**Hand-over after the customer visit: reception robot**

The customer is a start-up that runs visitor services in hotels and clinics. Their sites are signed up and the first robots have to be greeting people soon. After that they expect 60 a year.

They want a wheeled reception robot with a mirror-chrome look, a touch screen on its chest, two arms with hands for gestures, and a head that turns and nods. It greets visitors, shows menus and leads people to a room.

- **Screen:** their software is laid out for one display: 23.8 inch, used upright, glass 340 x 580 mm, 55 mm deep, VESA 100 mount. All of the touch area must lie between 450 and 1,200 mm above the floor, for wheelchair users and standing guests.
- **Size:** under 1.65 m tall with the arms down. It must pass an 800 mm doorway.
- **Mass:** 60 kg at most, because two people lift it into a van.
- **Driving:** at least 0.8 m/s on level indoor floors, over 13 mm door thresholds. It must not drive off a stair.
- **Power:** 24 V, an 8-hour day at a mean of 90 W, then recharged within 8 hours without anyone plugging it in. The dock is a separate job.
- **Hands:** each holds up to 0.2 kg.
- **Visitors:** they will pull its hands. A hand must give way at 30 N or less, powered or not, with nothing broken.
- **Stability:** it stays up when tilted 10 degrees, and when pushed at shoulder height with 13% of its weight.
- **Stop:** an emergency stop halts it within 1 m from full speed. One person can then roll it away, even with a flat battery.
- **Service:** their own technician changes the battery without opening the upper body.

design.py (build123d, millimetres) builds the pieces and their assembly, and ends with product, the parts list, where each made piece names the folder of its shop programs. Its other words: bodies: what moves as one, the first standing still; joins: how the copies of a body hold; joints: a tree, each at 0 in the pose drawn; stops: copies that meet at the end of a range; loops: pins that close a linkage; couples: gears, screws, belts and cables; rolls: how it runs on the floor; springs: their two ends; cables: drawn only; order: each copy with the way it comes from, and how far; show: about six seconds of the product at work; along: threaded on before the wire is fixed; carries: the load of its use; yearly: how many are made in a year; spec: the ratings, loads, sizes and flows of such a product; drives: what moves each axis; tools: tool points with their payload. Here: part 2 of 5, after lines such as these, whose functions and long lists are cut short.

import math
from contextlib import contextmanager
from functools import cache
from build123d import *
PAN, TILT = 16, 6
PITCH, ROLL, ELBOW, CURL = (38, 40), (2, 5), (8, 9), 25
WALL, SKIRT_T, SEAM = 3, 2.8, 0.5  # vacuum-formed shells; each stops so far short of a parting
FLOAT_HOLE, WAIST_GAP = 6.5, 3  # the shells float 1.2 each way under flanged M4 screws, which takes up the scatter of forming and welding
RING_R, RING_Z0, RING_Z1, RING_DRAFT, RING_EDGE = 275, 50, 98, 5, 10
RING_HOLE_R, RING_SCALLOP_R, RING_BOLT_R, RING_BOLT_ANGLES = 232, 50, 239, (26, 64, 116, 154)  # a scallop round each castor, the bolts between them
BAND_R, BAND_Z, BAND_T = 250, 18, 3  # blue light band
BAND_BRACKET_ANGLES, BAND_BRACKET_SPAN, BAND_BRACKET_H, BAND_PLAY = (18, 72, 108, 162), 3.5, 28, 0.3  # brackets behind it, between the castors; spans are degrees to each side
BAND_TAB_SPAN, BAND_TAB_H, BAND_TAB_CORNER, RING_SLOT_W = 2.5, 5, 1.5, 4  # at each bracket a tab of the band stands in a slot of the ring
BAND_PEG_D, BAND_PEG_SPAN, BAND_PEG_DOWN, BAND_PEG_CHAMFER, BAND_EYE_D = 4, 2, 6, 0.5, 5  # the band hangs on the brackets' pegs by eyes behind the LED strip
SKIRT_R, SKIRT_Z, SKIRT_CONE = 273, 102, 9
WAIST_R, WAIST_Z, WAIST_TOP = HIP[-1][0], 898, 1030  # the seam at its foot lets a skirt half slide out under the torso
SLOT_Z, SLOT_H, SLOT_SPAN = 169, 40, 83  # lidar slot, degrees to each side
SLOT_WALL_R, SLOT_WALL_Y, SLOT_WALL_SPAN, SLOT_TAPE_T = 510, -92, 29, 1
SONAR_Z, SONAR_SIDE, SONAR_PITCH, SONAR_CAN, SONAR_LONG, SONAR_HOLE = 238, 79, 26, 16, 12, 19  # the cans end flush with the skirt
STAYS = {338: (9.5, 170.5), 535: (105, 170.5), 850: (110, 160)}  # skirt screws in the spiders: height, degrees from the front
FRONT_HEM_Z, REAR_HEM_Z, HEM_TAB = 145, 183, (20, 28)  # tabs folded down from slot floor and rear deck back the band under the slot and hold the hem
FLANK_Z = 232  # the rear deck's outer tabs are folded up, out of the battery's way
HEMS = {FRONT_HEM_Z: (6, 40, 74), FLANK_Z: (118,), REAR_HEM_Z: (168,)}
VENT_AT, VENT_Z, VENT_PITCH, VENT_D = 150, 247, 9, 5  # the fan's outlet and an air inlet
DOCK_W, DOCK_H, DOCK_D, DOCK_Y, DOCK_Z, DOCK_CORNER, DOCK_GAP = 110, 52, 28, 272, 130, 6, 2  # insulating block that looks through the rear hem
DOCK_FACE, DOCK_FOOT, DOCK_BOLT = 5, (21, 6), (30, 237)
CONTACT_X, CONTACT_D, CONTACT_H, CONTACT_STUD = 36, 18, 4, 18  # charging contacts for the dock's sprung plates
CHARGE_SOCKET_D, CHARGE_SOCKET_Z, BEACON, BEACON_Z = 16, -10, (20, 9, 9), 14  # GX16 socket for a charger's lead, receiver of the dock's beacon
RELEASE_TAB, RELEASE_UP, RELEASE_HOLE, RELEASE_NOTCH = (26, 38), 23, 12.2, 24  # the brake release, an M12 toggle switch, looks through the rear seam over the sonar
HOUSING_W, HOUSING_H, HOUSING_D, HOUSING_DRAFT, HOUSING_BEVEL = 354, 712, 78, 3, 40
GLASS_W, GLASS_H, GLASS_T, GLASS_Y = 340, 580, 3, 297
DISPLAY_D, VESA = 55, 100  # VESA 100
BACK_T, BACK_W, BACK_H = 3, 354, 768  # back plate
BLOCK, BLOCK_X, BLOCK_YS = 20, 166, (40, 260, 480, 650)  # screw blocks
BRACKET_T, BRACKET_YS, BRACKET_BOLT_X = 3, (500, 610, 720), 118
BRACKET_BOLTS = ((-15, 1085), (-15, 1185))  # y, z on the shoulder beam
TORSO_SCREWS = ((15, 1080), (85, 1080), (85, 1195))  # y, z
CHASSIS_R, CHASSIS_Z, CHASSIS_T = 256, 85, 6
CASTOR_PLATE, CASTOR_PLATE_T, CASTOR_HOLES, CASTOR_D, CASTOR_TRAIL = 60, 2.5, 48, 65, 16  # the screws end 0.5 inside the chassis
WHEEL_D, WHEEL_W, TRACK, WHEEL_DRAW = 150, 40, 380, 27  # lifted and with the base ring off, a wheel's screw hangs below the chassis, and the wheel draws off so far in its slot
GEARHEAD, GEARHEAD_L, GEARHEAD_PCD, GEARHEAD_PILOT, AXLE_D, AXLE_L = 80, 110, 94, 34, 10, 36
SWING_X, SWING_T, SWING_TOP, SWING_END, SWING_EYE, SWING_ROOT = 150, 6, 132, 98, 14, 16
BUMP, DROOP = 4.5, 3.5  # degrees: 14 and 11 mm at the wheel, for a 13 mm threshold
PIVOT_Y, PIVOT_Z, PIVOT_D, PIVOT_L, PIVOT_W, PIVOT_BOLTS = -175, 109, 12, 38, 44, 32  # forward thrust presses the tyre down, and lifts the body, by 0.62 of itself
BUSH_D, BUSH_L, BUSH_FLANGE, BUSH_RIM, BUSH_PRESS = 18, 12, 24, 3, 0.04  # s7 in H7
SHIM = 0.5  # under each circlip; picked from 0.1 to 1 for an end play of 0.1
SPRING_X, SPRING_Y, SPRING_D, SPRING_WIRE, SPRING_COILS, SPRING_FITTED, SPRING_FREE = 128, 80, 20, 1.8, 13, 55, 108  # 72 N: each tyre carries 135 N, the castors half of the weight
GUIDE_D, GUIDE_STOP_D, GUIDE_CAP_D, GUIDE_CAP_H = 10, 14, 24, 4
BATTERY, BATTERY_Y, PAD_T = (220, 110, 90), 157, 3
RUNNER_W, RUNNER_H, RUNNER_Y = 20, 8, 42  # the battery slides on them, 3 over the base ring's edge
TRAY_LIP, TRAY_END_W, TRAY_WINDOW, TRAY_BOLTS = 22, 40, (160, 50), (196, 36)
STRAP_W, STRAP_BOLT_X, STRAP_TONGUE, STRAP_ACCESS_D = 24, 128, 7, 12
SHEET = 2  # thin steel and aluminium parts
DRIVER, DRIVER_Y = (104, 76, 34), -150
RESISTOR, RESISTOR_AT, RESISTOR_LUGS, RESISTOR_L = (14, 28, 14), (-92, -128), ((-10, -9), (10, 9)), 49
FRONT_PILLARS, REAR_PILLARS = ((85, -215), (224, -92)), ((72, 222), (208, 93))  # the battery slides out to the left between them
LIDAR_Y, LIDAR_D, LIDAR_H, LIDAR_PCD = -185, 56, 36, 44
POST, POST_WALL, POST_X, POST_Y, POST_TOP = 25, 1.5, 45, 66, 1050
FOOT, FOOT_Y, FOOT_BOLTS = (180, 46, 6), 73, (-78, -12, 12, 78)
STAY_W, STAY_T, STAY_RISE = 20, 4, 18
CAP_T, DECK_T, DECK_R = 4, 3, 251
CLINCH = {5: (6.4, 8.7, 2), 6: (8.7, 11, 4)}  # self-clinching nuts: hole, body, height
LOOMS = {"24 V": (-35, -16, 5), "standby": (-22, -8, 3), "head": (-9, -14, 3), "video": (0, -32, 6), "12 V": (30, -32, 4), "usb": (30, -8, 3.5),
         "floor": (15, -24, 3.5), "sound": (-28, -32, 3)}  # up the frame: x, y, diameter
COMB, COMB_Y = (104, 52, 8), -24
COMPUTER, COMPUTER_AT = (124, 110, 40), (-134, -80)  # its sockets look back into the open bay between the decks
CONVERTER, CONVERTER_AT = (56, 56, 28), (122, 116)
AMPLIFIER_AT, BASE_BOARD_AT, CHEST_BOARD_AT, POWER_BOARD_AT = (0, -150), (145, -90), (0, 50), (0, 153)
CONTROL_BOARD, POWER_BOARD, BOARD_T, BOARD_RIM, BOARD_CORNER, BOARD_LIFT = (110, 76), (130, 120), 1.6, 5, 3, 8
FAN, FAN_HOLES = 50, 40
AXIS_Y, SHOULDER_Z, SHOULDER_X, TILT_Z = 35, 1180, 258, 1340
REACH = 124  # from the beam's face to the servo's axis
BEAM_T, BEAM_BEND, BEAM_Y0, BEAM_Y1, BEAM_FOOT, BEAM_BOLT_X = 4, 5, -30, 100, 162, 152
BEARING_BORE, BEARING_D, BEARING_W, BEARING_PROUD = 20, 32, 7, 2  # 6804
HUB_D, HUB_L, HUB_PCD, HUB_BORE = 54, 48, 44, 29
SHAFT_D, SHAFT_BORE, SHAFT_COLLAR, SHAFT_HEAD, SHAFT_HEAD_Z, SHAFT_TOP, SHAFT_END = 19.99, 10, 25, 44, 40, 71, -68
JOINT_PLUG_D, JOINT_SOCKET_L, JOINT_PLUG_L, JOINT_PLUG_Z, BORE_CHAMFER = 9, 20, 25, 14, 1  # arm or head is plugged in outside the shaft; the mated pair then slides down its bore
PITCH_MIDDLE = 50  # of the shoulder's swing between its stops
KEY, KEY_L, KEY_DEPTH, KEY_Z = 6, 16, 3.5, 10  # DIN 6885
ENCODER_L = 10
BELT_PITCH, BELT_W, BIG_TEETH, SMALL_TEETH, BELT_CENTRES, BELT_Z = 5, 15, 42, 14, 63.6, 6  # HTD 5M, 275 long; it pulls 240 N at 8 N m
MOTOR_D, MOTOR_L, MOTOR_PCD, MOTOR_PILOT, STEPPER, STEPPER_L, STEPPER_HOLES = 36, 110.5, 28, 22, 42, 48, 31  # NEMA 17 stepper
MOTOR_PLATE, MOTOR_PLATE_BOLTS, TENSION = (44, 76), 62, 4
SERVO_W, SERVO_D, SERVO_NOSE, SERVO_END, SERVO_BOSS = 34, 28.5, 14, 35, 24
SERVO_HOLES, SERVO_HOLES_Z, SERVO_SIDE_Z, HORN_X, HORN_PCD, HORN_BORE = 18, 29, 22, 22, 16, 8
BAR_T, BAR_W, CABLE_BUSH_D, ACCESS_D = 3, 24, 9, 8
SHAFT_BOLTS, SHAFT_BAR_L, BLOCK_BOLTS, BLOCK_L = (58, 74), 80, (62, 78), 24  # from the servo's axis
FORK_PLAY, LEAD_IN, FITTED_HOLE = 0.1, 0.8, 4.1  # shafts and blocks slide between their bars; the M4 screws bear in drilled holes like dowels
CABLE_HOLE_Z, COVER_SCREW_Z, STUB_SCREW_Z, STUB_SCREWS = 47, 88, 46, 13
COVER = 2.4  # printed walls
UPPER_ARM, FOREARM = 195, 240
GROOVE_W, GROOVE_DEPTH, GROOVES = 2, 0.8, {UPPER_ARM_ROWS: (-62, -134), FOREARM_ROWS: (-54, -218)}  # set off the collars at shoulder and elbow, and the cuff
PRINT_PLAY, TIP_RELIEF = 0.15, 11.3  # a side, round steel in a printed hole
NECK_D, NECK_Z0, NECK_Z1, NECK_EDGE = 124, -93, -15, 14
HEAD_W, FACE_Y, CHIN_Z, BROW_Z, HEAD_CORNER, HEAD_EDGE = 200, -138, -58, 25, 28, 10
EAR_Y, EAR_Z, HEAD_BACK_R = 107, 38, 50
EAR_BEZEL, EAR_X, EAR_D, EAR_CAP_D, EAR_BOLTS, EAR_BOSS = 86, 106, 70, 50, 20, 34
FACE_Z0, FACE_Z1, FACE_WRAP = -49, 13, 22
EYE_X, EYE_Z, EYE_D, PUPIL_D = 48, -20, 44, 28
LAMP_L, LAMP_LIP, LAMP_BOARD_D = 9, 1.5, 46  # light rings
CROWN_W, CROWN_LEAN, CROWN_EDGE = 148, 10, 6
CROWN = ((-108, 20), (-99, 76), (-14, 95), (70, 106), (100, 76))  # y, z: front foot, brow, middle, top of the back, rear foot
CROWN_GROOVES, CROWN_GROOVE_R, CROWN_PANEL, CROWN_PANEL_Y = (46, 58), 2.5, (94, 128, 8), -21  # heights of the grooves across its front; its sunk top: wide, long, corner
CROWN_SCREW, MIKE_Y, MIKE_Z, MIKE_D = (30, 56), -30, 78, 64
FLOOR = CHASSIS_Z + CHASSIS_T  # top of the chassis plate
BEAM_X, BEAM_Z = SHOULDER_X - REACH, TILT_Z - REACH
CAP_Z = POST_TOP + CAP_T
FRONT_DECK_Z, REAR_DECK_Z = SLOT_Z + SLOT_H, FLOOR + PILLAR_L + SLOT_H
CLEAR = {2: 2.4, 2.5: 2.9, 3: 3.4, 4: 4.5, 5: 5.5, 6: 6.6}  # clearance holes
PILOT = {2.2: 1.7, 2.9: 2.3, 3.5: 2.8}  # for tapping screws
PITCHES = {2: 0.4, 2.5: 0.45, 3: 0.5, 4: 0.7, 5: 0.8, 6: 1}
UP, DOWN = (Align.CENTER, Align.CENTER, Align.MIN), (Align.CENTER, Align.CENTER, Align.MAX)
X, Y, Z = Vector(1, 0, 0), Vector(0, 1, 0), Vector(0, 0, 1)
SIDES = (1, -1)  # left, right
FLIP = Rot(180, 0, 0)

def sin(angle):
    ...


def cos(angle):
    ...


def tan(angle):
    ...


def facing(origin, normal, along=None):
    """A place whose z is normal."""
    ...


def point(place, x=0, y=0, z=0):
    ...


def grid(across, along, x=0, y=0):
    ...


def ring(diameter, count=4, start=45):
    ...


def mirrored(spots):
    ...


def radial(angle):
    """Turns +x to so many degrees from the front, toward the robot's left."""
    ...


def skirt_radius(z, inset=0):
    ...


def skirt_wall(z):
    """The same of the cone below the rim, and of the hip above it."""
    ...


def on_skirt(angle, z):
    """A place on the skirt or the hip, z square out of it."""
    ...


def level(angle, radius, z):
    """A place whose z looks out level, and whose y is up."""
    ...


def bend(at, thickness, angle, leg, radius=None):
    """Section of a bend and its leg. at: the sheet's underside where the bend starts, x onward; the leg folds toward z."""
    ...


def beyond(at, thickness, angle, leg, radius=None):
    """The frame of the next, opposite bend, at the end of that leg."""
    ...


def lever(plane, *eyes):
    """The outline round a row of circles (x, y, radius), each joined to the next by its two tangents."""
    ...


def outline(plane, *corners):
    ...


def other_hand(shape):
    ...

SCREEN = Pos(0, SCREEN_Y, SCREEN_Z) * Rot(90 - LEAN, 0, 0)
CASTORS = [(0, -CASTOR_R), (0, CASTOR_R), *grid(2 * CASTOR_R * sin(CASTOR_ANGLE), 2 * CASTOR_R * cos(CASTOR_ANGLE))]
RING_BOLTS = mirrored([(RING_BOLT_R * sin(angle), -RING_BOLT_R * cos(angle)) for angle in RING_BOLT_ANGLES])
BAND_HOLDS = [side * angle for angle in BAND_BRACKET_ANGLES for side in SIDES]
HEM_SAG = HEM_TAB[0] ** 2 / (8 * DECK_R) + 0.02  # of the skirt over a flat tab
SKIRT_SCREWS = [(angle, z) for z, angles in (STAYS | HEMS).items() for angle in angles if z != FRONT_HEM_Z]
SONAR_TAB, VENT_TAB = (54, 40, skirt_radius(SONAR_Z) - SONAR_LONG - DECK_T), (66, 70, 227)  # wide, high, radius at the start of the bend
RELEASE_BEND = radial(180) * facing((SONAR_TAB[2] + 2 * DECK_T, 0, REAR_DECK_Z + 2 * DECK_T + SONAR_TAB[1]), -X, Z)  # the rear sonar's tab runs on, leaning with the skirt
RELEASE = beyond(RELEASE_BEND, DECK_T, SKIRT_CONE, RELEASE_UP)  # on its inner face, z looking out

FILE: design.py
@cache
def head_form(inset=0):
    """A wedge that rises from the upright face to a round back about the ears."""
    def tangent(y, z, turn):
        heading = math.degrees(math.atan2(z - EAR_Z, y - EAR_Y)) + turn * math.degrees(math.acos(HEAD_BACK_R / math.hypot(y - EAR_Y, z - EAR_Z)))
        return EAR_Y + HEAD_BACK_R * cos(heading), EAR_Z + HEAD_BACK_R * sin(heading)

    with BuildPart() as form:
        with BuildSketch(Plane.YZ):
            with BuildLine():
                back = ThreePointArc(tangent(FACE_Y, CHIN_Z, 1), (EAR_Y + HEAD_BACK_R, EAR_Z), tangent(FACE_Y, BROW_Z, -1))
                Polyline(back @ 1, (FACE_Y, BROW_Z), (FACE_Y, CHIN_Z), back @ 0)
            make_face()
            if inset:
                offset(amount=-inset, kind=Kind.INTERSECTION)
        extrude(amount=HEAD_W / 2 - inset, both=True)
        fillet(form.edges().filter_by(Axis.Z), HEAD_CORNER - inset)
        flanks = [f for f in form.faces() if abs(f.normal_at().Z) < 1e-6 and f.center().Y < EAR_Y]
        rim = [e for f in flanks for e in f.edges() if e not in form.edges().filter_by(Axis.Z)]
        fillet(rim, HEAD_EDGE - inset)
    return form.part


def face_window(margin):
    with BuildSketch(Plane.XZ.offset(-FACE_Y - FACE_WRAP + margin)) as window:
        with Locations((0, (FACE_Z0 + FACE_Z1) / 2)):
            Rectangle(2 * HEAD_W, FACE_Z1 - FACE_Z0 - 2 * margin)
    return window.sketch


EAR_FLOOR = EAR_X + LAMP_LIP - LAMP_L
EAR_HOLES = [(EAR_Y + y, EAR_Z + z) for y, z in ring(EAR_BOLTS)]
EAR_SEATS = [facing((HORN_X + BAR_T, y, z), X) for y, z in EAR_HOLES]
CROWN_SEAT = 88


@cache
def make_left_head_shell():
    with BuildPart() as ledge:  # carries the face panel
        add(head_form(COVER))
        add(head_form(2 * COVER), mode=Mode.SUBTRACT)
        extrude(face_window(-3), 2 * FACE_WRAP, mode=Mode.INTERSECT)
        extrude(face_window(3), 2 * FACE_WRAP, mode=Mode.SUBTRACT)
    with BuildPart() as bezel:
        with Locations(facing((EAR_X, EAR_Y, EAR_Z), X)):
            Cylinder(EAR_BEZEL / 2 - 4, 18, align=DOWN)
        fillet(bezel.edges().filter_by(GeomType.CIRCLE).sort_by(Axis.X)[-1], 2.5)
    with BuildPart() as piece:
        add(head_form())
        add(head_form(COVER), mode=Mode.SUBTRACT)
        extrude(face_window(0), 2 * FACE_WRAP, mode=Mode.SUBTRACT)
        add(ledge.part)
        split(bisect_by=Plane.YZ)
        add(bezel.part)
        with Locations(facing((HORN_X + BAR_T, EAR_Y, EAR_Z), X)):  # socket that reaches in to the head bar
            Cylinder(EAR_BOSS / 2, EAR_X - 16 - HORN_X - BAR_T, align=UP)
            with Locations((0, 0, 4)):
                Cylinder(EAR_BOSS / 2 - COVER, HEAD_W, align=UP, mode=Mode.SUBTRACT)
        with Locations(facing((EAR_X, EAR_Y, EAR_Z), X)):
            Hole(EAR_D / 2 - 2 + 0.1, EAR_X - EAR_FLOOR)
            Hole(LAMP_BOARD_D / 2 + 2, 15)
        with Locations(*EAR_SEATS):
            Cylinder(CLEAR[3] / 2, 12, mode=Mode.SUBTRACT)
        with Locations(facing((66, EAR_Y, EAR_Z), -Y)):  # cable way
            Cylinder(8, EAR_BOSS, align=UP, mode=Mode.SUBTRACT)
        extrude(lever(Plane.XY, (0, -14, NECK_D / 2 + 2), (0, 8, NECK_D / 2 + 2)), CHIN_Z, mode=Mode.SUBTRACT)  # lets the neck swing
        with Locations((0, MIKE_Y, 30)):  # way to the microphones
            Cylinder(25, 50, align=UP, mode=Mode.SUBTRACT)
        with Locations((*CROWN_SCREW, CROWN_SEAT)):
            Cylinder(4.5, 17, align=DOWN)
            Hole(PILOT[2.9] / 2, 11)
    return piece.part


def make_right_head_shell():
    return other_hand(make_left_head_shell())


EYES = [facing((side * EYE_X, FACE_Y - LAMP_LIP, EYE_Z), -Y, X) for side in SIDES]  # the front of each ring
CAMERA, CAMERA_HOLES = facing((0, FACE_Y + 14, EYE_Z), -Y, X), 26


def make_face_panel():
    with BuildPart() as piece:
        add(head_form())
        add(head_form(COVER), mode=Mode.SUBTRACT)
        extrude(face_window(0.2), 2 * FACE_WRAP, mode=Mode.INTERSECT)
        with Locations(*[eye * Pos(0, 0, -LAMP_L) for eye in EYES]):  # the light boards are drawn up against these rims
            Cylinder(LAMP_BOARD_D / 2, LAMP_L - LAMP_LIP - 1, align=UP)
            Cylinder(EYE_D / 2 - 2 + 0.1, 3 * LAMP_L, mode=Mode.SUBTRACT)
        with Locations(*[CAMERA * Pos(side * CAMERA_HOLES / 2, 0) for side in SIDES]):
            Cylinder(2.8, 13, align=UP)
            Cylinder(PILOT[2.2] / 2, 8, align=UP, mode=Mode.SUBTRACT)
        with Locations(CAMERA):
            Cylinder(4.2, 40, mode=Mode.SUBTRACT)
    return piece.part


@cache
def crown_form(inset=0):
    foot, brow, middle, top, heel = CROWN
    with BuildPart() as form:
        with BuildSketch(Plane.YZ):
            with BuildLine():
                ThreePointArc(brow, middle, top)
                Polyline(top, heel, (heel[0], 0), (foot[0], 0), foot, brow)
            make_face()
            if inset:
                offset(amount=-inset, kind=Kind.INTERSECTION)
        extrude(amount=CROWN_W, both=True)
        for side in SIDES:
            split(bisect_by=Plane((side * CROWN_W / 2, 0, BROW_Z), z_dir=(side * cos(CROWN_LEAN), 0, sin(CROWN_LEAN))).offset(-inset), keep=Keep.BOTTOM)
        fillet([e for e in form.edges() if e.bounding_box().max.Z > brow[1] - 6 and e.center().Y < heel[0] - inset - 3], CROWN_EDGE - inset)
    return form.part


MIKE_HOLES = 20


def make_crown():
    (foot_y, foot_z), (brow_y, brow_z), *_ = CROWN
    with BuildPart() as panel:
        with BuildSketch():
            with Locations((0, CROWN_PANEL_Y)):
                RectangleRounded(*CROWN_PANEL)
        extrude(amount=CROWN_W)
        add(crown_form(GROOVE_DEPTH), mode=Mode.SUBTRACT)
    with BuildPart() as piece:
        add(crown_form())
        add(crown_form(COVER), mode=Mode.SUBTRACT)
        add(panel.part, mode=Mode.SUBTRACT)
        front = lambda z: foot_y + (brow_y - foot_y) * (z - foot_z) / (brow_z - foot_z)
        with Locations(*[facing((0, front(z) + GROOVE_DEPTH - CROWN_GROOVE_R, z), X) for z in CROWN_GROOVES]):
            Cylinder(CROWN_GROOVE_R, CROWN_W, mode=Mode.SUBTRACT)
        roof = max(head_form().faces().filter_by(GeomType.PLANE), key=lambda f: f.area * f.normal_at().Z)
        split(bisect_by=Plane(roof))
        for side in SIDES:  # a long scoop in each flank
            flank = Plane((side * CROWN_W / 2, 0, BROW_Z), x_dir=Y, z_dir=(side * cos(CROWN_LEAN), 0, sin(CROWN_LEAN)))
            extrude(lever(flank, (-82, side * 31, 9), (56, side * 62, 4)), -0.9, mode=Mode.SUBTRACT)
        with Locations(*[(side * CROWN_SCREW[0], CROWN_SCREW[1], CROWN_SEAT) for side in SIDES]):
            Cylinder(5, 15.3, align=UP)
            Cylinder(CLEAR[3] / 2, 10, mode=Mode.SUBTRACT)
            with Locations((0, 0, 3)):
                Cylinder(3.1, 30, align=UP, mode=Mode.SUBTRACT)
        with Locations(*[(side * MIKE_HOLES, MIKE_Y, MIKE_Z) for side in SIDES]):
            Cylinder(2.8, 12.5, align=UP)
            Cylinder(PILOT[2.2] / 2, 8, align=UP, mode=Mode.SUBTRACT)
        with Locations(*[(x, y + MIKE_Y, MIKE_Z) for x, y in ring(MIKE_D - 10, 6, 30)]):  # sound holes
            Cylinder(1, 30, align=UP, mode=Mode.SUBTRACT)
    return piece.part


def lamp_profile(outer, cap):
    """Half section of a light ring, its front at z = 0: a lip, a recess for the cap, and a room for the LEDs."""
    body, room = outer / 2 - 2, EYE_D / 2 - 4
    return [(cap / 2 + 0.1, 0), (outer / 2 - 0.5, 0), (outer / 2, -0.5), (outer / 2, -LAMP_LIP), (body, -LAMP_LIP), (body, -LAMP_L),
            (room, -LAMP_L), (room, -4), (6, -4), (6, -LAMP_LIP), (cap / 2 + 0.1, -LAMP_LIP)]


def make_light_ring(outer, cap):
    with BuildPart() as piece:
        revolve(outline(Plane.XZ, *lamp_profile(outer, cap)), Axis.Z)
    return piece.part


def make_eye_ring():
    return make_light_ring(EYE_D, PUPIL_D)


def make_ear_ring():
    return make_light_ring(EAR_D, EAR_CAP_D)


def make_lamp_cap(diameter):
    """The dark middle of a light ring; one screw in its stem clamps ring and board."""
    with BuildPart() as piece:
        with Locations((0, 0, -LAMP_LIP)):
            Cylinder(diameter / 2, LAMP_LIP + 1, align=UP)
            Cylinder(3.5, LAMP_L - LAMP_LIP, align=DOWN)
        fillet(piece.edges().filter_by(GeomType.CIRCLE).sort_by(Axis.Z)[-1], 0.9)
        with Locations(Pos(0, 0, -LAMP_L) * FLIP):
            Hole(PILOT[2.9] / 2, LAMP_L - 0.5)
    return piece.part


def make_pupil():
    return make_lamp_cap(PUPIL_D)


def make_ear_cap():
    return make_lamp_cap(EAR_CAP_D)


# ---------------------------------------------------------------- Where the links lie

SHOULDER_DRIVES = [facing((side * BEAM_X, AXIS_Y, SHOULDER_Z), X * side, -Z) for side in SIDES]  # x points to the motor
NECK_DRIVE = facing((0, AXIS_Y, BEAM_Z), Z, Y)
SHOULDER_SHAFTS = [drive * Rot(0, 0, -side * pitch) for drive, side, pitch in zip(SHOULDER_DRIVES, SIDES, PITCH)]
NECK_SHAFT = NECK_DRIVE * Rot(0, 0, PAN)
ON_SHAFT = facing((0, 0, REACH), -Z, Y)  # the knuckle that a shaft carries
SHOULDERS, NECK = [shaft * ON_SHAFT for shaft in SHOULDER_SHAFTS], NECK_SHAFT * ON_SHAFT
UPPER_ARMS = [shoulder * Rot(90 - roll, 0, 0) for shoulder, roll in zip(SHOULDERS, ROLL)]
ELBOWS = [arm * Pos(0, 0, -UPPER_ARM) * Rot(0, 0, -90 * side) for arm, side in zip(UPPER_ARMS, SIDES)]
FOREARMS = [elbow * Rot(-angle, 0, 0) for elbow, angle in zip(ELBOWS, ELBOW)]
HANDS = [arm * Pos(0, 0, -FOREARM) * Rot(0, 0, 90 - 90 * side) for arm, side in zip(FOREARMS, SIDES)]
COLLAR = NECK * Rot(0, 180, 0)
HEAD = COLLAR * Rot(TILT, 0, 0)
EARS = [facing((side * (EAR_X + LAMP_LIP), EAR_Y, EAR_Z), X * side, Y * side) for side in SIDES]
TURNS = (Rot(0, 0, 0), Rot(0, 0, 180))


# ---------------------------------------------------------------- Chassis and suspension

CASTOR_BOLTS = [spot for x, y in CASTORS for spot in grid(CASTOR_HOLES, CASTOR_HOLES, x, y)]
FRAME_BOLTS = [(x, side * FOOT_Y) for side in SIDES for x in FOOT_BOLTS]
PIVOT_X = SWING_X - BUSH_RIM - 0.1  # outer face of the pivot block
PIVOT_BLOCK_BOLTS = grid(2 * PIVOT_X - PIVOT_L, PIVOT_BOLTS, 0, PIVOT_Y)
STRAP_BOLT, TRAY_SCREWS = (STRAP_BOLT_X, BATTERY_Y), grid(*TRAY_BOLTS, 0, BATTERY_Y)
DOCK_BOLTS = mirrored([DOCK_BOLT])


def lugs(size, count=4):
    """The screw holes in the flanges of a cased unit."""
    return grid(size[0] + 10, size[1] - 16) if count == 4 else mirrored([(size[0] / 2 + 5, 0)])


def shifted(spots, at):
    return [(x + at[0], y + at[1]) for x, y in spots]


def board_holes(size, at=(0, 0)):
    return grid(size[0] - 2 * BOARD_RIM, size[1] - 2 * BOARD_RIM, *at)


def make_chassis_plate():
    with BuildPart() as piece:
        with BuildSketch():
            Circle(CHASSIS_R)
            for side in SIDES:  # wheel and motor hang through it
                with Locations((side * (TRACK + WHEEL_DRAW - 9) / 2, 0)):
                    RectangleRounded(WHEEL_W + WHEEL_DRAW + 9, WHEEL_D + 10, 10, mode=Mode.SUBTRACT)
                with Locations((side * (SWING_X - GEARHEAD_L / 2 + 10), 0)):
                    RectangleRounded(GEARHEAD_L + 34, GEARHEAD + 18, 8, mode=Mode.SUBTRACT)
        extrude(amount=CHASSIS_T)
        tapped_4 = [STRAP_BOLT, *TRAY_SCREWS, *DOCK_BOLTS, *mirrored(FRONT_PILLARS + REAR_PILLARS), *RING_BOLTS, *shifted(lugs(DRIVER), (0, DRIVER_Y))]
        for diameter, spots in ((6, CASTOR_BOLTS), (CLEAR[6], FRAME_BOLTS + PIVOT_BLOCK_BOLTS + mirrored([(SPRING_X, SPRING_Y)])),
                                (4, tapped_4), (3, shifted(RESISTOR_LUGS, RESISTOR_AT))):
            with Locations(*spots):
                Hole(diameter / 2)
    return piece.part


AXLE_Z = WHEEL_D / 2
TAB_Z = SWING_TOP + 2 * SWING_T  # where the spring stands
SWING_HEEL = PIVOT_Z + (FLOOR - PIVOT_Z + (SWING_END - PIVOT_Y) * sin(DROOP)) / cos(DROOP)  # meets the chassis as the wheel drops
SWING_STOP = PIVOT_Z + (TAB_Z - PIVOT_Z) / cos(BUMP) + (SPRING_Y + GUIDE_STOP_D / 2 - PIVOT_Y) * tan(BUMP)  # the tab meets the guide as it rises


@cache
def make_left_swing_arm():
    half, top, heel, eye, tab = GEARHEAD / 2 + 2, SWING_TOP - AXLE_Z, SWING_HEEL - AXLE_Z, PIVOT_Z - AXLE_Z, 2 * (SWING_END - SPRING_Y)
    with BuildPart() as piece:
        with BuildSketch(Plane.YZ) as plate:
            add(outline(Plane.XY, (-half, top), (-half, -half), (half, -half), (half, heel), (SWING_END, heel), (SWING_END, top)))
            fillet(plate.vertices().filter_by(lambda v: abs(abs(v.X) - half) < 0.01 and v.Y < top - 1), 6)
            add(lever(Plane.XY, (PIVOT_Y, eye, SWING_EYE), (-half, top - SWING_ROOT, SWING_ROOT)))
            with Locations((PIVOT_Y, eye)):
                Circle(PIVOT_D / 2 + 0.1, mode=Mode.SUBTRACT)
            Circle(GEARHEAD_PILOT / 2 + 0.15, mode=Mode.SUBTRACT)
            with Locations(*ring(GEARHEAD_PCD)):
                Circle(CLEAR[5] / 2, mode=Mode.SUBTRACT)
        extrude(amount=SWING_T)
        extrude(bend(facing((SWING_T, SPRING_Y, top), -X, Z), SWING_T, 90, SWING_X - SPRING_X + 10), tab / 2, both=True)
        with BuildSketch(Plane.XY.offset(TAB_Z - AXLE_Z)):
            with Locations((SPRING_X - SWING_X, SPRING_Y)):
                SlotOverall(GUIDE_D + 9, GUIDE_D + 1, rotation=90)
        extrude(amount=-SWING_T, mode=Mode.SUBTRACT)
    return piece.part


def make_right_swing_arm():
    return other_hand(make_left_swing_arm())


def turned(profile):
    """A solid from its half section (radius, z)."""
    with BuildPart() as piece:
        revolve(outline(Plane.XZ, *profile), Axis.Z)
    return piece.part


def blind_thread(d, depth):
    """The room of a tapped blind hole under z = 0, with the drilled end below its thread."""
    core, end = (d - PITCHES[d]) / 2, -depth - 1.5 * PITCHES[d] - 0.1
    return turned([(0, 0), (d / 2, 0), (d / 2, -depth), (core, -depth), (core, end), (0, end - 0.6 * core)])


PIN_R, PIN_PROUD, PIN_CHAMFER, PIN_CLIP = PIVOT_D / 2 - 0.02, 3, 0.8, (11.5, 1.1)
PIN_GROOVE = PIN_PROUD + SWING_T + PIVOT_L + 2 * BUSH_RIM + 0.2 + SHIM  # DIN 471, 12 x 1
PIN_L = PIN_GROOVE + 4.8


def make_pivot_pin():
    with BuildPart() as piece:
        Cylinder(PIN_R, PIN_L, align=UP)
        chamfer(piece.edges().filter_by(GeomType.CIRCLE), PIN_CHAMFER)
        with Locations((0, 0, PIN_GROOVE)):
            add(sleeve(2 * PIVOT_D, *PIN_CLIP), mode=Mode.SUBTRACT)
    return piece.part


PIVOT_TOP, PIVOT_THREAD = 15, 13
PIVOT_FEET = [facing((side * PIVOT_BOLTS / 2, FLOOR - PIVOT_Z, PIVOT_L / 2), -Y) for side in SIDES]


def make_pivot_block():
    with BuildPart() as piece:
        with BuildSketch() as section:
            with Locations((0, FLOOR - PIVOT_Z)):
                Rectangle(PIVOT_W, PIVOT_Z - FLOOR + PIVOT_TOP, align=(Align.CENTER, Align.MIN))
            fillet(section.vertices().group_by(Axis.Y)[-1], 10)
            Circle(BUSH_D / 2, mode=Mode.SUBTRACT)
        extrude(amount=PIVOT_L)
        chamfer(piece.edges().filter_by(GeomType.CIRCLE).filter_by(lambda e: abs(e.radius - BUSH_D / 2) < 0.01), 0.5)
        with Locations(*PIVOT_FEET):
            add(blind_thread(6, PIVOT_THREAD), mode=Mode.SUBTRACT)
    return piece.part


GUIDE_TOP, GUIDE_THREAD = TAB_Z + SPRING_FITTED - FLOOR, 13
GUIDE_PROFILE = [(0, 0), (GUIDE_D / 2 - 0.5, 0), (GUIDE_D / 2, 0.5), (GUIDE_D / 2, SWING_STOP - FLOOR), (GUIDE_STOP_D / 2, SWING_STOP - FLOOR), (GUIDE_STOP_D / 2, GUIDE_TOP),
                 (GUIDE_CAP_D / 2, GUIDE_TOP), (GUIDE_CAP_D / 2, GUIDE_TOP + GUIDE_CAP_H), (0, GUIDE_TOP + GUIDE_CAP_H)]


def make_spring_guide():
    with BuildPart() as piece:
        add(turned(GUIDE_PROFILE))
        with Locations(FLIP):
            add(blind_thread(6, GUIDE_THREAD), mode=Mode.SUBTRACT)
    return piece.part


def sleeve(outer, bore, length):
    with BuildPart() as piece:
        Cylinder(outer / 2, length, align=UP)
        Hole(bore / 2)
    return piece.part


def make_wheel_spring():
    return sleeve(SPRING_D, SPRING_D - 2 * SPRING_WIRE, SPRING_FITTED)


BATTERY_Z = FLOOR + SHEET + RUNNER_H
STRAP_END, STRAP_Z, TRAY_HALF = STRAP_BOLT_X + 10, BATTERY_Z + BATTERY[2] + PAD_T, BATTERY[0] / 2 + 0.3 - SHEET


def make_battery_tray():
    """A channel that is open to the left; its upright right end stops the battery, and has a slot for the strap's tongue."""
    lip, slot = BATTERY[1] / 2 + 0.3 - SHEET, STRAP_Z + SHEET - FLOOR
    with BuildPart() as piece:
        with BuildSketch():
            Rectangle(2 * (TRAY_HALF - SHEET), 2 * lip)
            Rectangle(2 * TRAY_HALF, TRAY_END_W)
            RectangleRounded(STRAP_END, STRAP_W, 4, align=(Align.MIN, Align.CENTER))
            RectangleRounded(*TRAY_WINDOW, 15, mode=Mode.SUBTRACT)
            with Locations((STRAP_BOLT_X, 0), *grid(*TRAY_BOLTS)):
                Circle(CLEAR[4] / 2, mode=Mode.SUBTRACT)
        extrude(amount=SHEET)
        for side in SIDES:
            extrude(bend(Pos(0, side * lip) * Rot(0, 0, side * 90), SHEET, 90, TRAY_LIP), TRAY_HALF - SHEET, both=True)
        extrude(bend(TURNS[1] * Pos(TRAY_HALF, 0), SHEET, 90, slot + 1), TRAY_END_W / 2, both=True)
        with Locations((-TRAY_HALF, 0, slot)):
            Box(6 * SHEET, STRAP_W + 1, SHEET + 1, align=DOWN, mode=Mode.SUBTRACT)
    return piece.part


def make_battery_runner():
    with BuildPart() as piece:
        with BuildSketch():
            RectangleRounded(2 * (TRAY_HALF - SHEET), RUNNER_W, 3)
        extrude(amount=RUNNER_H)
    return piece.part


def make_battery_strap():
    """Its tongue hooks into the tray's end; its leg shuts the open end, and one screw holds its foot."""
    top, leg = Pos(TRAY_HALF, 0, SHEET) * FLIP, STRAP_Z - FLOOR - 4 * SHEET
    with BuildPart() as piece:
        with Locations((TRAY_HALF, 0)):
            Box(2 * TRAY_HALF + SHEET + STRAP_TONGUE, STRAP_W, SHEET, align=(Align.MAX, Align.CENTER, Align.MIN))
        chamfer(piece.edges().filter_by(Axis.Z).group_by(Axis.X)[0], 3)
        extrude(bend(top, SHEET, 90, leg), STRAP_W / 2, both=True)
        extrude(bend(beyond(top, SHEET, 90, leg), SHEET, 90, STRAP_END - TRAY_HALF - 3 * SHEET), STRAP_W / 2, both=True)
        with Locations((STRAP_BOLT_X, 0)):
            Hole(CLEAR[4] / 2)
    return piece.part


def make_battery_pad():
    """Foam, squeezed by a quarter under the strap."""
    with BuildPart() as piece:
        Box(BATTERY[0] - 20, STRAP_W, PAD_T + 1, align=UP)
    return piece.part


def curved_strip(radius, thickness, height, span):
    """A strip on edge, its outside at radius, reaching span degrees to each side of -y."""
    with BuildPart() as piece:
        revolve(outline(Plane(radial(-span) * Rot(90, 0, 0)), (radius - thickness, 0), (radius, 0), (radius, height), (radius - thickness, height)), Axis.Z, 2 * span)
    return piece.part


BAND_SPAN, BAND_H, SLOT_WALL_H = 179.9, RING_Z0 - BAND_Z, SLOT_H - SLOT_TAPE_T
BAND_TURN = BAND_BRACKET_ANGLES[-1] - 180  # the seam lies on a rear bracket, which holds both ends
BAND_TABS = [-180, *sorted(angle - BAND_TURN for angle in BAND_HOLDS)]  # half a tab at each end
BAND_GAPS = list(zip(BAND_TABS, BAND_TABS[1:]))
BAND_EYES = [angle for start, end in BAND_GAPS for angle in (start + BAND_PEG_SPAN, end - BAND_PEG_SPAN)]

def make_light_band():
    """Bent hot and cooled on a drum, so that it keeps its radius without stress. It hangs with play, and nothing clamps it."""
    with BuildPart() as piece:
        add(curved_strip(BAND_R, BAND_T, BAND_H + BAND_TAB_H, BAND_SPAN))
        ends = piece.edges()
        for start, end in BAND_GAPS:
            with Locations(Rot(0, 0, (start + end) / 2) * Pos(0, 0, BAND_H)):
                add(curved_strip(BAND_R + BAND_T, 3 * BAND_T, BAND_H, (end - start) / 2 - BAND_TAB_SPAN), mode=Mode.SUBTRACT)
        fillet((piece.edges() - ends).filter_by(GeomType.LINE).filter_by(Plane.XY), BAND_TAB_CORNER)
        with Locations(*[level(angle, BAND_R, BAND_H - BAND_PEG_DOWN) for angle in BAND_EYES]):
            Hole(BAND_EYE_D / 2, 2 * BAND_T)
    return piece.part


def make_band_bracket():
    """Hangs under the base ring on one screw, at its origin; x looks outward. Its heel lies against the ring's inner edge, its leg backs the light band, and its pegs carry it."""
    centre, heel, face = Pos(-RING_BOLT_R, 0), RING_HOLE_R - WALL, BAND_R - BAND_T - BAND_PLAY
    section = ((heel, WALL), (RING_HOLE_R, WALL), (RING_HOLE_R, 0), (face, 0), (face, -BAND_BRACKET_H), (face - WALL, -BAND_BRACKET_H), (heel, -WALL))
    with BuildPart() as piece:
        revolve(outline(Plane(centre * Rot(0, 0, -BAND_BRACKET_SPAN) * Rot(90, 0, 0)), *section), Axis(centre.position, Z), 2 * BAND_BRACKET_SPAN)
        with Locations(*[centre * level(90 + side * BAND_PEG_SPAN, face, -BAND_PEG_DOWN) for side in SIDES]):
            Cylinder(BAND_PEG_D / 2, 2 * BAND_T)
        chamfer(piece.edges().filter_by(GeomType.CIRCLE).sort_by(Axis.X)[-2:], BAND_PEG_CHAMFER)
        Hole(PILOT[2.9] / 2)
    return piece.part


def make_slot_wall():
    """Bent hot and cooled on a form, like the light band."""
    return curved_strip(SLOT_WALL_R, BAND_T, SLOT_WALL_H, SLOT_WALL_SPAN)


WAIST_SPAN, WAIST_H, WAIST_NOTCH, WAIST_FRONT_H = 89.75, WAIST_TOP - WAIST_Z - WAIST_GAP / 2, 65, 50


@cache
def make_left_waist():
    """Glued into its half of the torso; inside there, its front is cut down to clear the screen."""
    with BuildPart() as piece:
        add(curved_strip(WAIST_R, WALL, WAIST_H, WAIST_SPAN))
        notch = outline(Plane(radial(-90) * Rot(90, 0, 0)), (0, WAIST_FRONT_H), (SKIRT_R, WAIST_FRONT_H), (SKIRT_R, 2 * WAIST_H), (0, 2 * WAIST_H))
        revolve(notch, Axis.Z, 90 - WAIST_SPAN + WAIST_NOTCH, mode=Mode.SUBTRACT)
    return piece.part


def make_right_waist():
    return other_hand(make_left_waist())


POST_NOTCH = (2 * POST_X + POST + 6, 2 * POST_Y + POST + 6, 3)
LIDAR_HOLES = shifted(ring(LIDAR_PCD, 3, 90), (0, LIDAR_Y))
SLOT_CABLE_AT = (0, LIDAR_Y + LIDAR_D / 2 + 30)
FRONT_DECK_WAY, REAR_DECK_WAY, DOCK_WAY, DECK_WAY_D, CAP_WAY, CAP_WAY_D = (85, -42), (182, 125), (-140, 172), 28, (80, 55), 20


CONTACT_NECK = (4.6, 2.5)  # thread relief
CONTACT_PROFILE = [(0, -CONTACT_STUD), (2.2, -CONTACT_STUD), (3, 0.8 - CONTACT_STUD), (3, -CONTACT_NECK[1]), (CONTACT_NECK[0] / 2, -CONTACT_NECK[1]), (CONTACT_NECK[0] / 2, 0),
                   (CONTACT_D / 2, 0), (CONTACT_D / 2, CONTACT_H - 1), (CONTACT_D / 2 - 1, CONTACT_H), (0, CONTACT_H)]


def make_charging_contact():
    return turned(CONTACT_PROFILE)


DOCK = level(180, DOCK_Y, DOCK_Z)  # the middle of the contact block's face
CONTACT_SPOTS = mirrored([(CONTACT_X, 0)])


def make_contact_block():
    """Stands on the chassis, which takes the dock's push; its face is at z = 0, its foot toward -y."""
    floor, (foot, thick) = FLOOR - DOCK_Z, DOCK_FOOT
    with BuildPart() as piece:
        with BuildSketch():
            RectangleRounded(DOCK_W, DOCK_H, DOCK_CORNER)
        extrude(amount=-DOCK_D)
        with Locations((0, floor, thick - DOCK_D)):
            Box(DOCK_W - 2 * DOCK_CORNER, 1 - floor - DOCK_H / 2, thick, align=(Align.CENTER, Align.MIN, Align.MAX))
            Box(DOCK_W - 2 * DOCK_CORNER, thick, foot, align=(Align.CENTER, Align.MIN, Align.MAX))
        with BuildSketch(Plane.XY.offset(-DOCK_FACE)):
            RectangleRounded(DOCK_W - 2 * WALL, DOCK_H - 2 * WALL, DOCK_CORNER - WALL)
        extrude(amount=-DOCK_D, mode=Mode.SUBTRACT)
        with Locations(*CONTACT_SPOTS):
            Hole(3 + PRINT_PLAY, DOCK_FACE)
        with Locations((0, CHARGE_SOCKET_Z)):
            Hole(CHARGE_SOCKET_D / 2 + PRINT_PLAY, DOCK_FACE)
        with Locations((0, BEACON_Z)):
            Box(BEACON[0] + 2 * PRINT_PLAY, BEACON[1] + 2 * PRINT_PLAY, 3 * DOCK_FACE, mode=Mode.SUBTRACT)
        with Locations(*[facing((x, floor + thick, y - DOCK_Y), Y) for x, y in DOCK_BOLTS]):
            Hole(CLEAR[4] / 2, thick)
    return piece.part


# ---------------------------------------------------------------- Frame and decks

POSTS, POST_Z = grid(2 * POST_X, 2 * POST_Y), FLOOR + FOOT[2]
SPIDERS = dict(zip(("Lower spider", "Upper spider", "Hip spider"), STAYS))
BEAM_BOLTS = mirrored([(BEAM_BOLT_X, BEAM_Y0 + 15), (BEAM_BOLT_X, BEAM_Y1 - 15)])


def make_post():
    with BuildPart() as piece:
        with BuildSketch():
            RectangleRounded(POST, POST, 2 * POST_WALL)
            RectangleRounded(POST - 2 * POST_WALL, POST - 2 * POST_WALL, POST_WALL, mode=Mode.SUBTRACT)
        extrude(amount=POST_TOP - POST_Z)
    return piece.part


def make_frame_foot():
    with BuildPart() as piece:
        with BuildSketch():
            RectangleRounded(*FOOT[:2], 6)
            with Locations(*[(x, 0) for x in FOOT_BOLTS]):
                Circle(3, mode=Mode.SUBTRACT)
            with Locations(*mirrored([(POST_X, POST_Y - FOOT_Y)])):  # vents of the posts
                Circle(5, mode=Mode.SUBTRACT)
        extrude(amount=FOOT[2])
    return piece.part


def make_spider(screw_z):
    """Ties the posts together; its arms end in tabs that lie against the skirt."""
    z, angles = screw_z - STAY_RISE, [side * angle for angle in STAYS[screw_z] for side in SIDES]
    radius, lean = skirt_wall(screw_z)
    sag = (STAY_W / 2) ** 2 / (2 * (radius - 2 * SKIRT_T)) + 0.02
    reach = radius + (STAY_RISE - 2 * STAY_T) * tan(lean) - (SKIRT_T + 2 * STAY_T + sag) / cos(lean)
    with BuildPart() as piece:
        with BuildSketch():
            Rectangle(2 * POST_X + POST, 2 * POST_Y + POST)
            with Locations(*[radial(angle) for angle in angles]):
                Rectangle(reach, STAY_W, align=(Align.MIN, Align.CENTER))
            with Locations(*POSTS):
                Rectangle(POST, POST, mode=Mode.SUBTRACT)
            RectangleRounded(2 * POST_X - 10, 2 * POST_Y - POST - 24, 12, mode=Mode.SUBTRACT)
        extrude(amount=STAY_T)
        for angle in angles:
            extrude(bend(radial(angle) * Pos(reach, 0), STAY_T, 90 + lean, STAY_RISE), STAY_W / 2, both=True)
        with Locations(*[Pos(0, 0, -z) * on_skirt(angle, screw_z) for angle in angles]):
            Cylinder(2, 20, mode=Mode.SUBTRACT)
    return piece.part


def make_lower_spider():
    return make_spider(SPIDERS["Lower spider"])


def make_upper_spider():
    return make_spider(SPIDERS["Upper spider"])


def make_hip_spider():
    return make_spider(SPIDERS["Hip spider"])


def make_loom_comb():
    """Firm foam over the hip spider's window; each loom is pressed in through its slit, and hangs from here instead of from its plug."""
    with BuildPart() as piece:
        with BuildSketch():
            with Locations((0, COMB_Y)):
                RectangleRounded(*COMB[:2], 3)
            for x, y, d in LOOMS.values():
                with Locations((x, y)):
                    Circle(d / 2, mode=Mode.SUBTRACT)
                    Rectangle(1.5, COMB[1], align=(Align.CENTER, Align.MIN), mode=Mode.SUBTRACT)
        extrude(amount=COMB[2])
    return piece.part


def make_cap_plate():
    front, neck = -POST_Y - POST / 2 - 1.5, POST_X + POST / 2 + 5
    half = [(neck, front), (BEAM_X - 10, BEAM_Y0), (BEAM_FOOT, BEAM_Y0), (BEAM_FOOT, BEAM_Y1)]
    with BuildPart() as piece:
        with BuildSketch() as plate:
            add(outline(Plane.XY, *half, *[(-x, y) for x, y in half[::-1]]))
            fillet(plate.vertices(), 5)
            with Locations((0, -20)):  # the looms come up here
                RectangleRounded(2 * POST_X, 44, 12, mode=Mode.SUBTRACT)
        extrude(amount=CAP_T)
        for diameter, spots in ((CLINCH[6][0], BEAM_BOLTS), (CAP_WAY_D, mirrored([CAP_WAY])), (3, board_holes(CONTROL_BOARD, CHEST_BOARD_AT))):
            with Locations(*spots):
                Hole(diameter / 2)
    return piece.part


SONAR_ANGLES = (0, SONAR_SIDE, -SONAR_SIDE, 180)


def tab_face(angle, z, tab=SONAR_TAB):
    """The inner face of a deck's tab, z looking out."""
    return level(angle, tab[2] + DECK_T, z)


def make_deck(z, edge, holes, tabs=(), tab_holes=(), hem_zs=(), radius=DECK_R):
    """A segment of a disc beyond y = edge, with upright tabs (angle, size) near its rim, and tabs folded up or down against the skirt at hem_zs."""
    hem_radius = lambda hem_z: skirt_radius(z + 2 * DECK_T if hem_z > z else z - DECK_T, SKIRT_T + 2 * DECK_T + HEM_SAG)
    hems = [(side * angle, hem_z, hem_radius(hem_z)) for hem_z in hem_zs for angle in HEMS[hem_z] for side in SIDES]
    with BuildPart() as piece:
        with BuildSketch():
            Circle(radius)
            with Locations((0, edge)):
                Rectangle(3 * radius, 2 * radius, align=(Align.CENTER, Align.MIN if edge < 0 else Align.MAX), mode=Mode.SUBTRACT)
            RectangleRounded(*POST_NOTCH, mode=Mode.SUBTRACT)
            for angle, (wide, _, start) in (*tabs, *[(angle, (*HEM_TAB, hem_r)) for angle, _, hem_r in hems]):
                with Locations(radial(angle) * Pos(start - 3, 0)):
                    Rectangle(radius, wide + 6, align=(Align.MIN, Align.CENTER), mode=Mode.SUBTRACT)
                    Rectangle(3, wide, align=(Align.MIN, Align.CENTER))
        extrude(amount=DECK_T)
        for diameter, spots in holes:
            with Locations(*spots):
                Hole(diameter / 2)
        for angle, (wide, high, start) in tabs:
            extrude(bend(radial(angle) * Pos(start, 0), DECK_T, 90, high), wide / 2, both=True)
        for angle, hem_z, hem_r in hems:
            face, fold = (Pos(), 90 + SKIRT_CONE) if hem_z > z else (Pos(0, 0, DECK_T) * FLIP, 90 - SKIRT_CONE)
            extrude(bend(radial(angle) * Pos(hem_r, 0) * face, DECK_T, fold, HEM_TAB[1]), HEM_TAB[0] / 2, both=True)
        for diameter, places in (*tab_holes, *[(4, [on_skirt(angle, hem_z)]) for angle, hem_z, _ in hems if (abs(angle), hem_z) in SKIRT_SCREWS]):
            with Locations(*[Pos(0, 0, -z) * place for place in places]):
                Cylinder(diameter / 2, 5 * DECK_T, mode=Mode.SUBTRACT)
    return piece.part


def make_slot_floor():
    holes = [(CLEAR[4], mirrored(FRONT_PILLARS)), (CLEAR[3], LIDAR_HOLES), (20, [SLOT_CABLE_AT]), (DECK_WAY_D, [FRONT_DECK_WAY])]
    return make_deck(SLOT_Z - DECK_T, -16, holes, hem_zs=[FRONT_HEM_Z], radius=skirt_radius(SLOT_Z, SKIRT_T + 1))


def sonar_holes(angles):
    return SONAR_CAN + 0.3, [tab_face(angle, SONAR_Z) * Pos(side * SONAR_PITCH / 2, 0) for angle in angles for side in SIDES]


def make_front_deck():
    tapped = [*shifted(lugs(COMPUTER), COMPUTER_AT), *board_holes(CONTROL_BOARD[::-1], BASE_BOARD_AT), *shifted(lugs(CONVERTER, 2), AMPLIFIER_AT)]
    holes = [(CLEAR[4], mirrored(FRONT_PILLARS)), (3, tapped), (DECK_WAY_D, [FRONT_DECK_WAY])]
    return make_deck(FRONT_DECK_Z, -6, holes, [(angle, SONAR_TAB) for angle in SONAR_ANGLES[:3]], [sonar_holes(SONAR_ANGLES[:3])])


FAN_AT = tab_face(VENT_AT, VENT_Z, VENT_TAB)


def make_rear_deck():
    tapped = [*board_holes(POWER_BOARD, POWER_BOARD_AT), *shifted(lugs(CONVERTER, 2), CONVERTER_AT)]
    holes = [(CLEAR[4], mirrored(REAR_PILLARS)), (3, tapped), (DECK_WAY_D, [REAR_DECK_WAY, DOCK_WAY]), (STRAP_ACCESS_D, [STRAP_BOLT])]
    tab_holes = [sonar_holes([180]), (FAN - 4, [FAN_AT]), (3, [FAN_AT * Pos(*spot) for spot in grid(FAN_HOLES, FAN_HOLES)])]
    lower = Pos(0, 0, -REAR_DECK_Z)
    with BuildPart() as piece:
        add(make_deck(REAR_DECK_Z, POST_NOTCH[1] / 2 + 2, holes, [(180, SONAR_TAB), (VENT_AT, VENT_TAB)], tab_holes, [FLANK_Z, REAR_HEM_Z]))
        extrude(bend(lower * RELEASE_BEND, DECK_T, SKIRT_CONE, RELEASE_TAB[1]), RELEASE_TAB[0] / 2, both=True)
        with Locations(lower * RELEASE):
            Cylinder(RELEASE_HOLE / 2, 4 * DECK_T, mode=Mode.SUBTRACT)
    return piece.part


# ---------------------------------------------------------------- Screen mount

BLOCKS = [(side * BLOCK_X, y) for y in BLOCK_YS for side in SIDES]
BRACKET_SCREWS = [(side * BRACKET_BOLT_X, y) for side in SIDES for y in BRACKET_YS]
BACK_FRONT = BACK_T - HOUSING_D  # the back plate's inner face
BLOCK_REACH = HOUSING_W / 2 - WALL / cos(HOUSING_DRAFT) - (BACK_FRONT + BLOCK / 2) * tan(HOUSING_DRAFT) - BLOCK_X


def make_back_plate():
    with BuildPart() as piece:
        with BuildSketch() as plate:
            with Locations((0, 1.5)):
                Rectangle(BACK_W, BACK_H - 1.5, align=(Align.CENTER, Align.MIN))
            fillet(plate.vertices().group_by(Axis.Y)[-1], 28)
            fillet(plate.vertices().group_by(Axis.Y)[0], 8)
            with Locations((0, 600)):  # opens into the torso
                RectangleRounded(190, 250, 20, mode=Mode.SUBTRACT)
            with Locations((0, 130)):  # vents
                with GridLocations(24, 0, 11, 1):
                    SlotOverall(110, 6, rotation=90, mode=Mode.SUBTRACT)
        extrude(amount=BACK_T)
        for diameter, spots in ((CLEAR[4], grid(VESA, VESA, 0, GLASS_Y)), (4.2, BLOCKS), (CLINCH[5][0], BRACKET_SCREWS)):
            with Locations(*spots):
                Hole(diameter / 2)
    return piece.part


def make_screw_block():
    """Glued into the housing; its outer end is mitred to the wall's draft."""
    lean = BLOCK / 2 * tan(HOUSING_DRAFT)
    with BuildPart() as piece:
        extrude(outline(Plane.XZ, (-BLOCK / 2, 0), (BLOCK_REACH + lean, 0), (BLOCK_REACH - lean, BLOCK), (-BLOCK / 2, BLOCK)), BLOCK / 2, both=True)
        Hole(PILOT[3.5] / 2)
    return piece.part


@cache
def make_left_screen_bracket():
    def leaning(y, z):
        spot = point(SCREEN.inverse(), 0, y, z)
        return spot.Y, spot.Z

    low, high, start = BRACKET_YS[0] - 12, BRACKET_YS[-1] + 12, -HOUSING_D - 2 * BRACKET_T
    (y, bottom), (_, top) = BRACKET_BOLTS
    with BuildPart() as piece:
        with BuildSketch(Plane.YZ.offset(BEAM_X)) as web:
            add(outline(Plane.XY, (low, start - 16), leaning(BEAM_Y0 - 6, bottom - 18), leaning(y + 12, bottom - 12), leaning(y + 12, top + 10), (high, start - 16), (high, start), (low, start)))
            fillet(web.vertices().filter_by(lambda v: v.Y < start - 1), 4)
            with Locations(*[leaning(*bolt) for bolt in BRACKET_BOLTS]):
                Circle(CLEAR[6] / 2, mode=Mode.SUBTRACT)
        extrude(amount=BRACKET_T)
        extrude(bend(facing((BEAM_X + BRACKET_T, (low + high) / 2, start), -X, Z), BRACKET_T, 90, BEAM_X - BRACKET_BOLT_X + 6), (high - low) / 2, both=True)
        with Locations(*[(BRACKET_BOLT_X, y, -HOUSING_D) for y in BRACKET_YS]):
            Cylinder(CLEAR[5] / 2, 4 * BRACKET_T, mode=Mode.SUBTRACT)
    return piece.part


def make_right_screen_bracket():
    return other_hand(make_left_screen_bracket())


# ---------------------------------------------------------------- Shoulder and neck drives

AT_MOTOR = Pos(BELT_CENTRES, 0)
# End stops: the head of a screw in the big pulley swings between the heads of two of the housing's four screws; the other two are countersunk
HUBS = [*[drive * Rot(0, 0, -side * PITCH_MIDDLE) for drive, side in zip(SHOULDER_DRIVES, SIDES)], NECK_DRIVE]  # x lies as the shaft's does at mid swing
HUB_SUNK, HUB_LUGS, SUNK_D = ring(HUB_PCD, 2, 0), ring(HUB_PCD, 2, 90), 9


def make_shoulder_beam():
    half, wide, middle = BEAM_X - BEAM_T - BEAM_BEND, BEAM_Y1 - BEAM_Y0, (BEAM_Y0 + BEAM_Y1) / 2
    leg, lower = BEAM_Z - CAP_Z - 2 * (BEAM_T + BEAM_BEND), Pos(0, 0, -BEAM_Z)
    with BuildPart() as piece:
        with BuildSketch():
            with Locations((0, middle)):
                Rectangle(2 * half, wide)
            with Locations((0, AXIS_Y + BELT_CENTRES)):
                RectangleRounded(MOTOR_PLATE[1] + 4, STEPPER + 22, 8)
            with Locations(*mirrored([(78, middle)])):
                RectangleRounded(56, wide - 44, 12, mode=Mode.SUBTRACT)
        extrude(amount=-BEAM_T)
        for turn in TURNS:
            top = Pos(0, middle) * turn * Pos(half, 0) * FLIP
            extrude(bend(top, BEAM_T, 90, leg, BEAM_BEND), wide / 2, both=True)
            extrude(bend(beyond(top, BEAM_T, 90, leg, BEAM_BEND), BEAM_T, 90, BEAM_FOOT - BEAM_X - BEAM_BEND, BEAM_BEND), wide / 2, both=True)
        for drive, hub in zip((*SHOULDER_DRIVES, NECK_DRIVE), HUBS):
            with Locations(*[lower * hub * Pos(*spot) for spot in HUB_LUGS]):
                Hole(CLEAR[4] / 2, BEAM_T)
            with Locations(*[lower * hub * Pos(*spot) for spot in HUB_SUNK]):
                CounterSinkHole(CLEAR[4] / 2, SUNK_D / 2, BEAM_T, 90)
            with BuildSketch(Plane(lower * drive)):
                Circle(BEARING_D / 2 + 0.1)
                with Locations(AT_MOTOR):
                    if drive is NECK_DRIVE:
                        RectangleRounded(STEPPER + 2 + TENSION, STEPPER + 2, 3)
                    else:
                        SlotOverall(MOTOR_D + 2 + TENSION, MOTOR_D + 2)
                    with GridLocations(0, MOTOR_PLATE_BOLTS, 1, 2):
                        Circle(2)
            extrude(amount=-BEAM_T, mode=Mode.SUBTRACT)
        for diameter, spots in ((CLINCH[6][0], BRACKET_BOLTS), (4, TORSO_SCREWS)):
            with Locations(*[lower * facing((side * BEAM_X, y, z), X) for y, z in spots for side in SIDES]):
                Cylinder(diameter / 2, 3 * BEAM_T, mode=Mode.SUBTRACT)
        with Locations(*[(x, y, CAP_Z - BEAM_Z) for x, y in BEAM_BOLTS]):
            Cylinder(CLEAR[6] / 2, 3 * BEAM_T, mode=Mode.SUBTRACT)
    return piece.part


MOTOR_HOLES, STEPPER_SCREWS = ring(MOTOR_PCD, 4, 0), grid(STEPPER_HOLES, STEPPER_HOLES)


def make_motor_plate():
    """Takes the gear motor or the stepper; its slots tension the belt."""
    with BuildPart() as piece:
        with BuildSketch():
            RectangleRounded(*MOTOR_PLATE, 6)
            Circle(MOTOR_PILOT / 2 + 0.1, mode=Mode.SUBTRACT)
            with Locations(*MOTOR_HOLES, *STEPPER_SCREWS):
                Circle(CLEAR[3] / 2, mode=Mode.SUBTRACT)
            with GridLocations(0, MOTOR_PLATE_BOLTS, 1, 2):
                SlotCenterToCenter(TENSION, CLEAR[4], mode=Mode.SUBTRACT)
        extrude(amount=SHEET)
    return piece.part


HUB_SEATS, ENCODER_SCREWS = (BEARING_W - BEARING_PROUD, BEARING_W), ring(HUB_PCD, 2, 90)
HUB_SEAT_D, HUB_CHAMFER, HUB_THREADS = BEARING_D - 0.02, 0.5, (10, 8)  # seats N7


def make_bearing_housing():
    with BuildPart() as piece:
        Cylinder(HUB_D / 2, HUB_L, align=DOWN)
        Hole(HUB_BORE / 2)
        for end, seat in zip((Pos(), Pos(0, 0, -HUB_L) * FLIP), HUB_SEATS):
            with Locations(end):
                Cylinder(HUB_SEAT_D / 2, seat, align=DOWN, mode=Mode.SUBTRACT)
        ends = piece.edges().filter_by(GeomType.CIRCLE).group_by(Axis.Z)
        chamfer(ends[0] + ends[-1], HUB_CHAMFER)
        with Locations(*HUB_SUNK, *HUB_LUGS):
            add(blind_thread(4, HUB_THREADS[0]), mode=Mode.SUBTRACT)
        with Locations(*[Pos(x, y, -HUB_L) * FLIP for x, y in ENCODER_SCREWS]):
            add(blind_thread(3, HUB_THREADS[1]), mode=Mode.SUBTRACT)
    return piece.part


SPACER_L, SPACER_END, SPACER_STEP, SPACER_D, SPACER_BORE = HUB_L - sum(HUB_SEATS), 23.6, 2, HUB_BORE - 1, BEARING_BORE + 0.5


def make_bearing_spacer():
    """Lies between the two inner rings; its belly centres it in the housing until the shaft is in."""
    with BuildPart() as piece:
        add(sleeve(SPACER_END, SPACER_BORE, SPACER_L))
        with Locations((0, 0, SPACER_STEP)):
            add(sleeve(SPACER_D, SPACER_BORE, SPACER_L - 2 * SPACER_STEP))
    return piece.part


PULLEY_END = BELT_Z + BELT_W + 1.5
INNER_END = -BEAM_T - HUB_L  # of the bearing housing
SHAFT_CLIP = (19, 1.3)  # groove for DIN 471, 20 x 1.2
CLIP_Z = INNER_END - ENCODER_L - SHIM - SHAFT_CLIP[1]
SHAFT_PROFILE = [(0, SHAFT_END), (SHAFT_D / 2 - 1, SHAFT_END), (SHAFT_D / 2, SHAFT_END + 1), (SHAFT_D / 2, PULLEY_END), (SHAFT_COLLAR / 2, PULLEY_END), (SHAFT_COLLAR / 2, SHAFT_HEAD_Z),
                 (SHAFT_HEAD / 2 - 1, SHAFT_HEAD_Z), (SHAFT_HEAD / 2, SHAFT_HEAD_Z + 1), (SHAFT_HEAD / 2, SHAFT_TOP - 1), (SHAFT_HEAD / 2 - 1, SHAFT_TOP), (0, SHAFT_TOP)]
KEY_AT = facing((BEARING_BORE / 2 - KEY_DEPTH, 0, KEY_Z), X, Z)
SHAFT_FLAT, SHAFT_SEAT_Z = (SERVO_W - FORK_PLAY) / 2, REACH - SHAFT_BAR_L


def make_joint_shaft():
    """Hollow for the loom; the servo's bars slide over the two flats of its head, and their square ends seat on its shoulders."""
    with BuildPart() as piece:
        add(turned(SHAFT_PROFILE))
        with Locations((0, 0, CLIP_Z)):
            add(sleeve(2 * BEARING_BORE, *SHAFT_CLIP), mode=Mode.SUBTRACT)
        Hole(SHAFT_BORE / 2)
        chamfer(piece.edges().filter_by(GeomType.CIRCLE).filter_by(lambda e: abs(e.radius - SHAFT_BORE / 2) < 0.01), BORE_CHAMFER)
        with BuildSketch(Plane(KEY_AT)):
            SlotOverall(KEY_L, KEY)
        extrude(amount=KEY, mode=Mode.SUBTRACT)
        for side in SIDES:
            flat = (SHAFT_HEAD, SHAFT_SEAT_Z), (SHAFT_FLAT, SHAFT_SEAT_Z), (SHAFT_FLAT, SHAFT_TOP - LEAD_IN), (SHAFT_FLAT - 2 * LEAD_IN, SHAFT_TOP + LEAD_IN), (SHAFT_HEAD, SHAFT_TOP + LEAD_IN)
            extrude(outline(Plane.YZ, *[(side * y, z) for y, z in flat]), SHAFT_HEAD, both=True, mode=Mode.SUBTRACT)
        with Locations(*[facing((0, 0, REACH - z), Y) for z in SHAFT_BOLTS]):
            Cylinder(2, SHAFT_HEAD, mode=Mode.SUBTRACT)
    return piece.part


# ---------------------------------------------------------------- Bones of arms and head

CASE_HOLES, HORN_HOLES = mirrored([(SERVO_HOLES / 2, SERVO_HOLES_Z)]), ring(HORN_PCD)


def make_bar(eyes, holes, square_end=False):
    with BuildPart() as piece:
        extrude(lever(Plane.XY, *eyes), BAR_T)
        if square_end:
            with Locations(eyes[-1][:2]):
                Box(BAR_W, BAR_W / 2, BAR_T, align=(Align.CENTER, Align.MIN, Align.MIN))
        for diameter, spots in holes:
            with Locations(*spots):
                Hole(diameter / 2)
    return piece.part


def make_servo_bar(length, bolts, *more, square_end=False):
    eyes = (0, 0, SERVO_BOSS / 2 + 5), (0, length - BAR_W / 2, BAR_W / 2)
    return make_bar(eyes, [(SERVO_BOSS + 0.2, [(0, 0)]), (CLEAR[2.5], CASE_HOLES), (FITTED_HOLE, [(0, y) for y in bolts]), *more], square_end)


def make_shaft_bar():
    return make_servo_bar(SHAFT_BAR_L, SHAFT_BOLTS, (3, mirrored([(STUB_SCREWS / 2, STUB_SCREW_Z)])), square_end=True)


def make_upper_arm_bar():
    return make_servo_bar(UPPER_ARM - min(BLOCK_BOLTS) + 7, [UPPER_ARM - z for z in BLOCK_BOLTS])


FORK_END, FORK_HOLES = (0, 4 - COVER_SCREW_Z, BAR_W / 2), [(FITTED_HOLE, [(0, -z) for z in BLOCK_BOLTS]), (3, [(0, -COVER_SCREW_Z)])]


def make_fork_bar():
    """The idle side of a fork, which carries the cable."""
    return make_bar(((0, 0, BAR_W / 2), FORK_END), [(CABLE_BUSH_D, [(0, 0), (0, -CABLE_HOLE_Z)]), (CLEAR[2.5], HORN_HOLES), *FORK_HOLES])
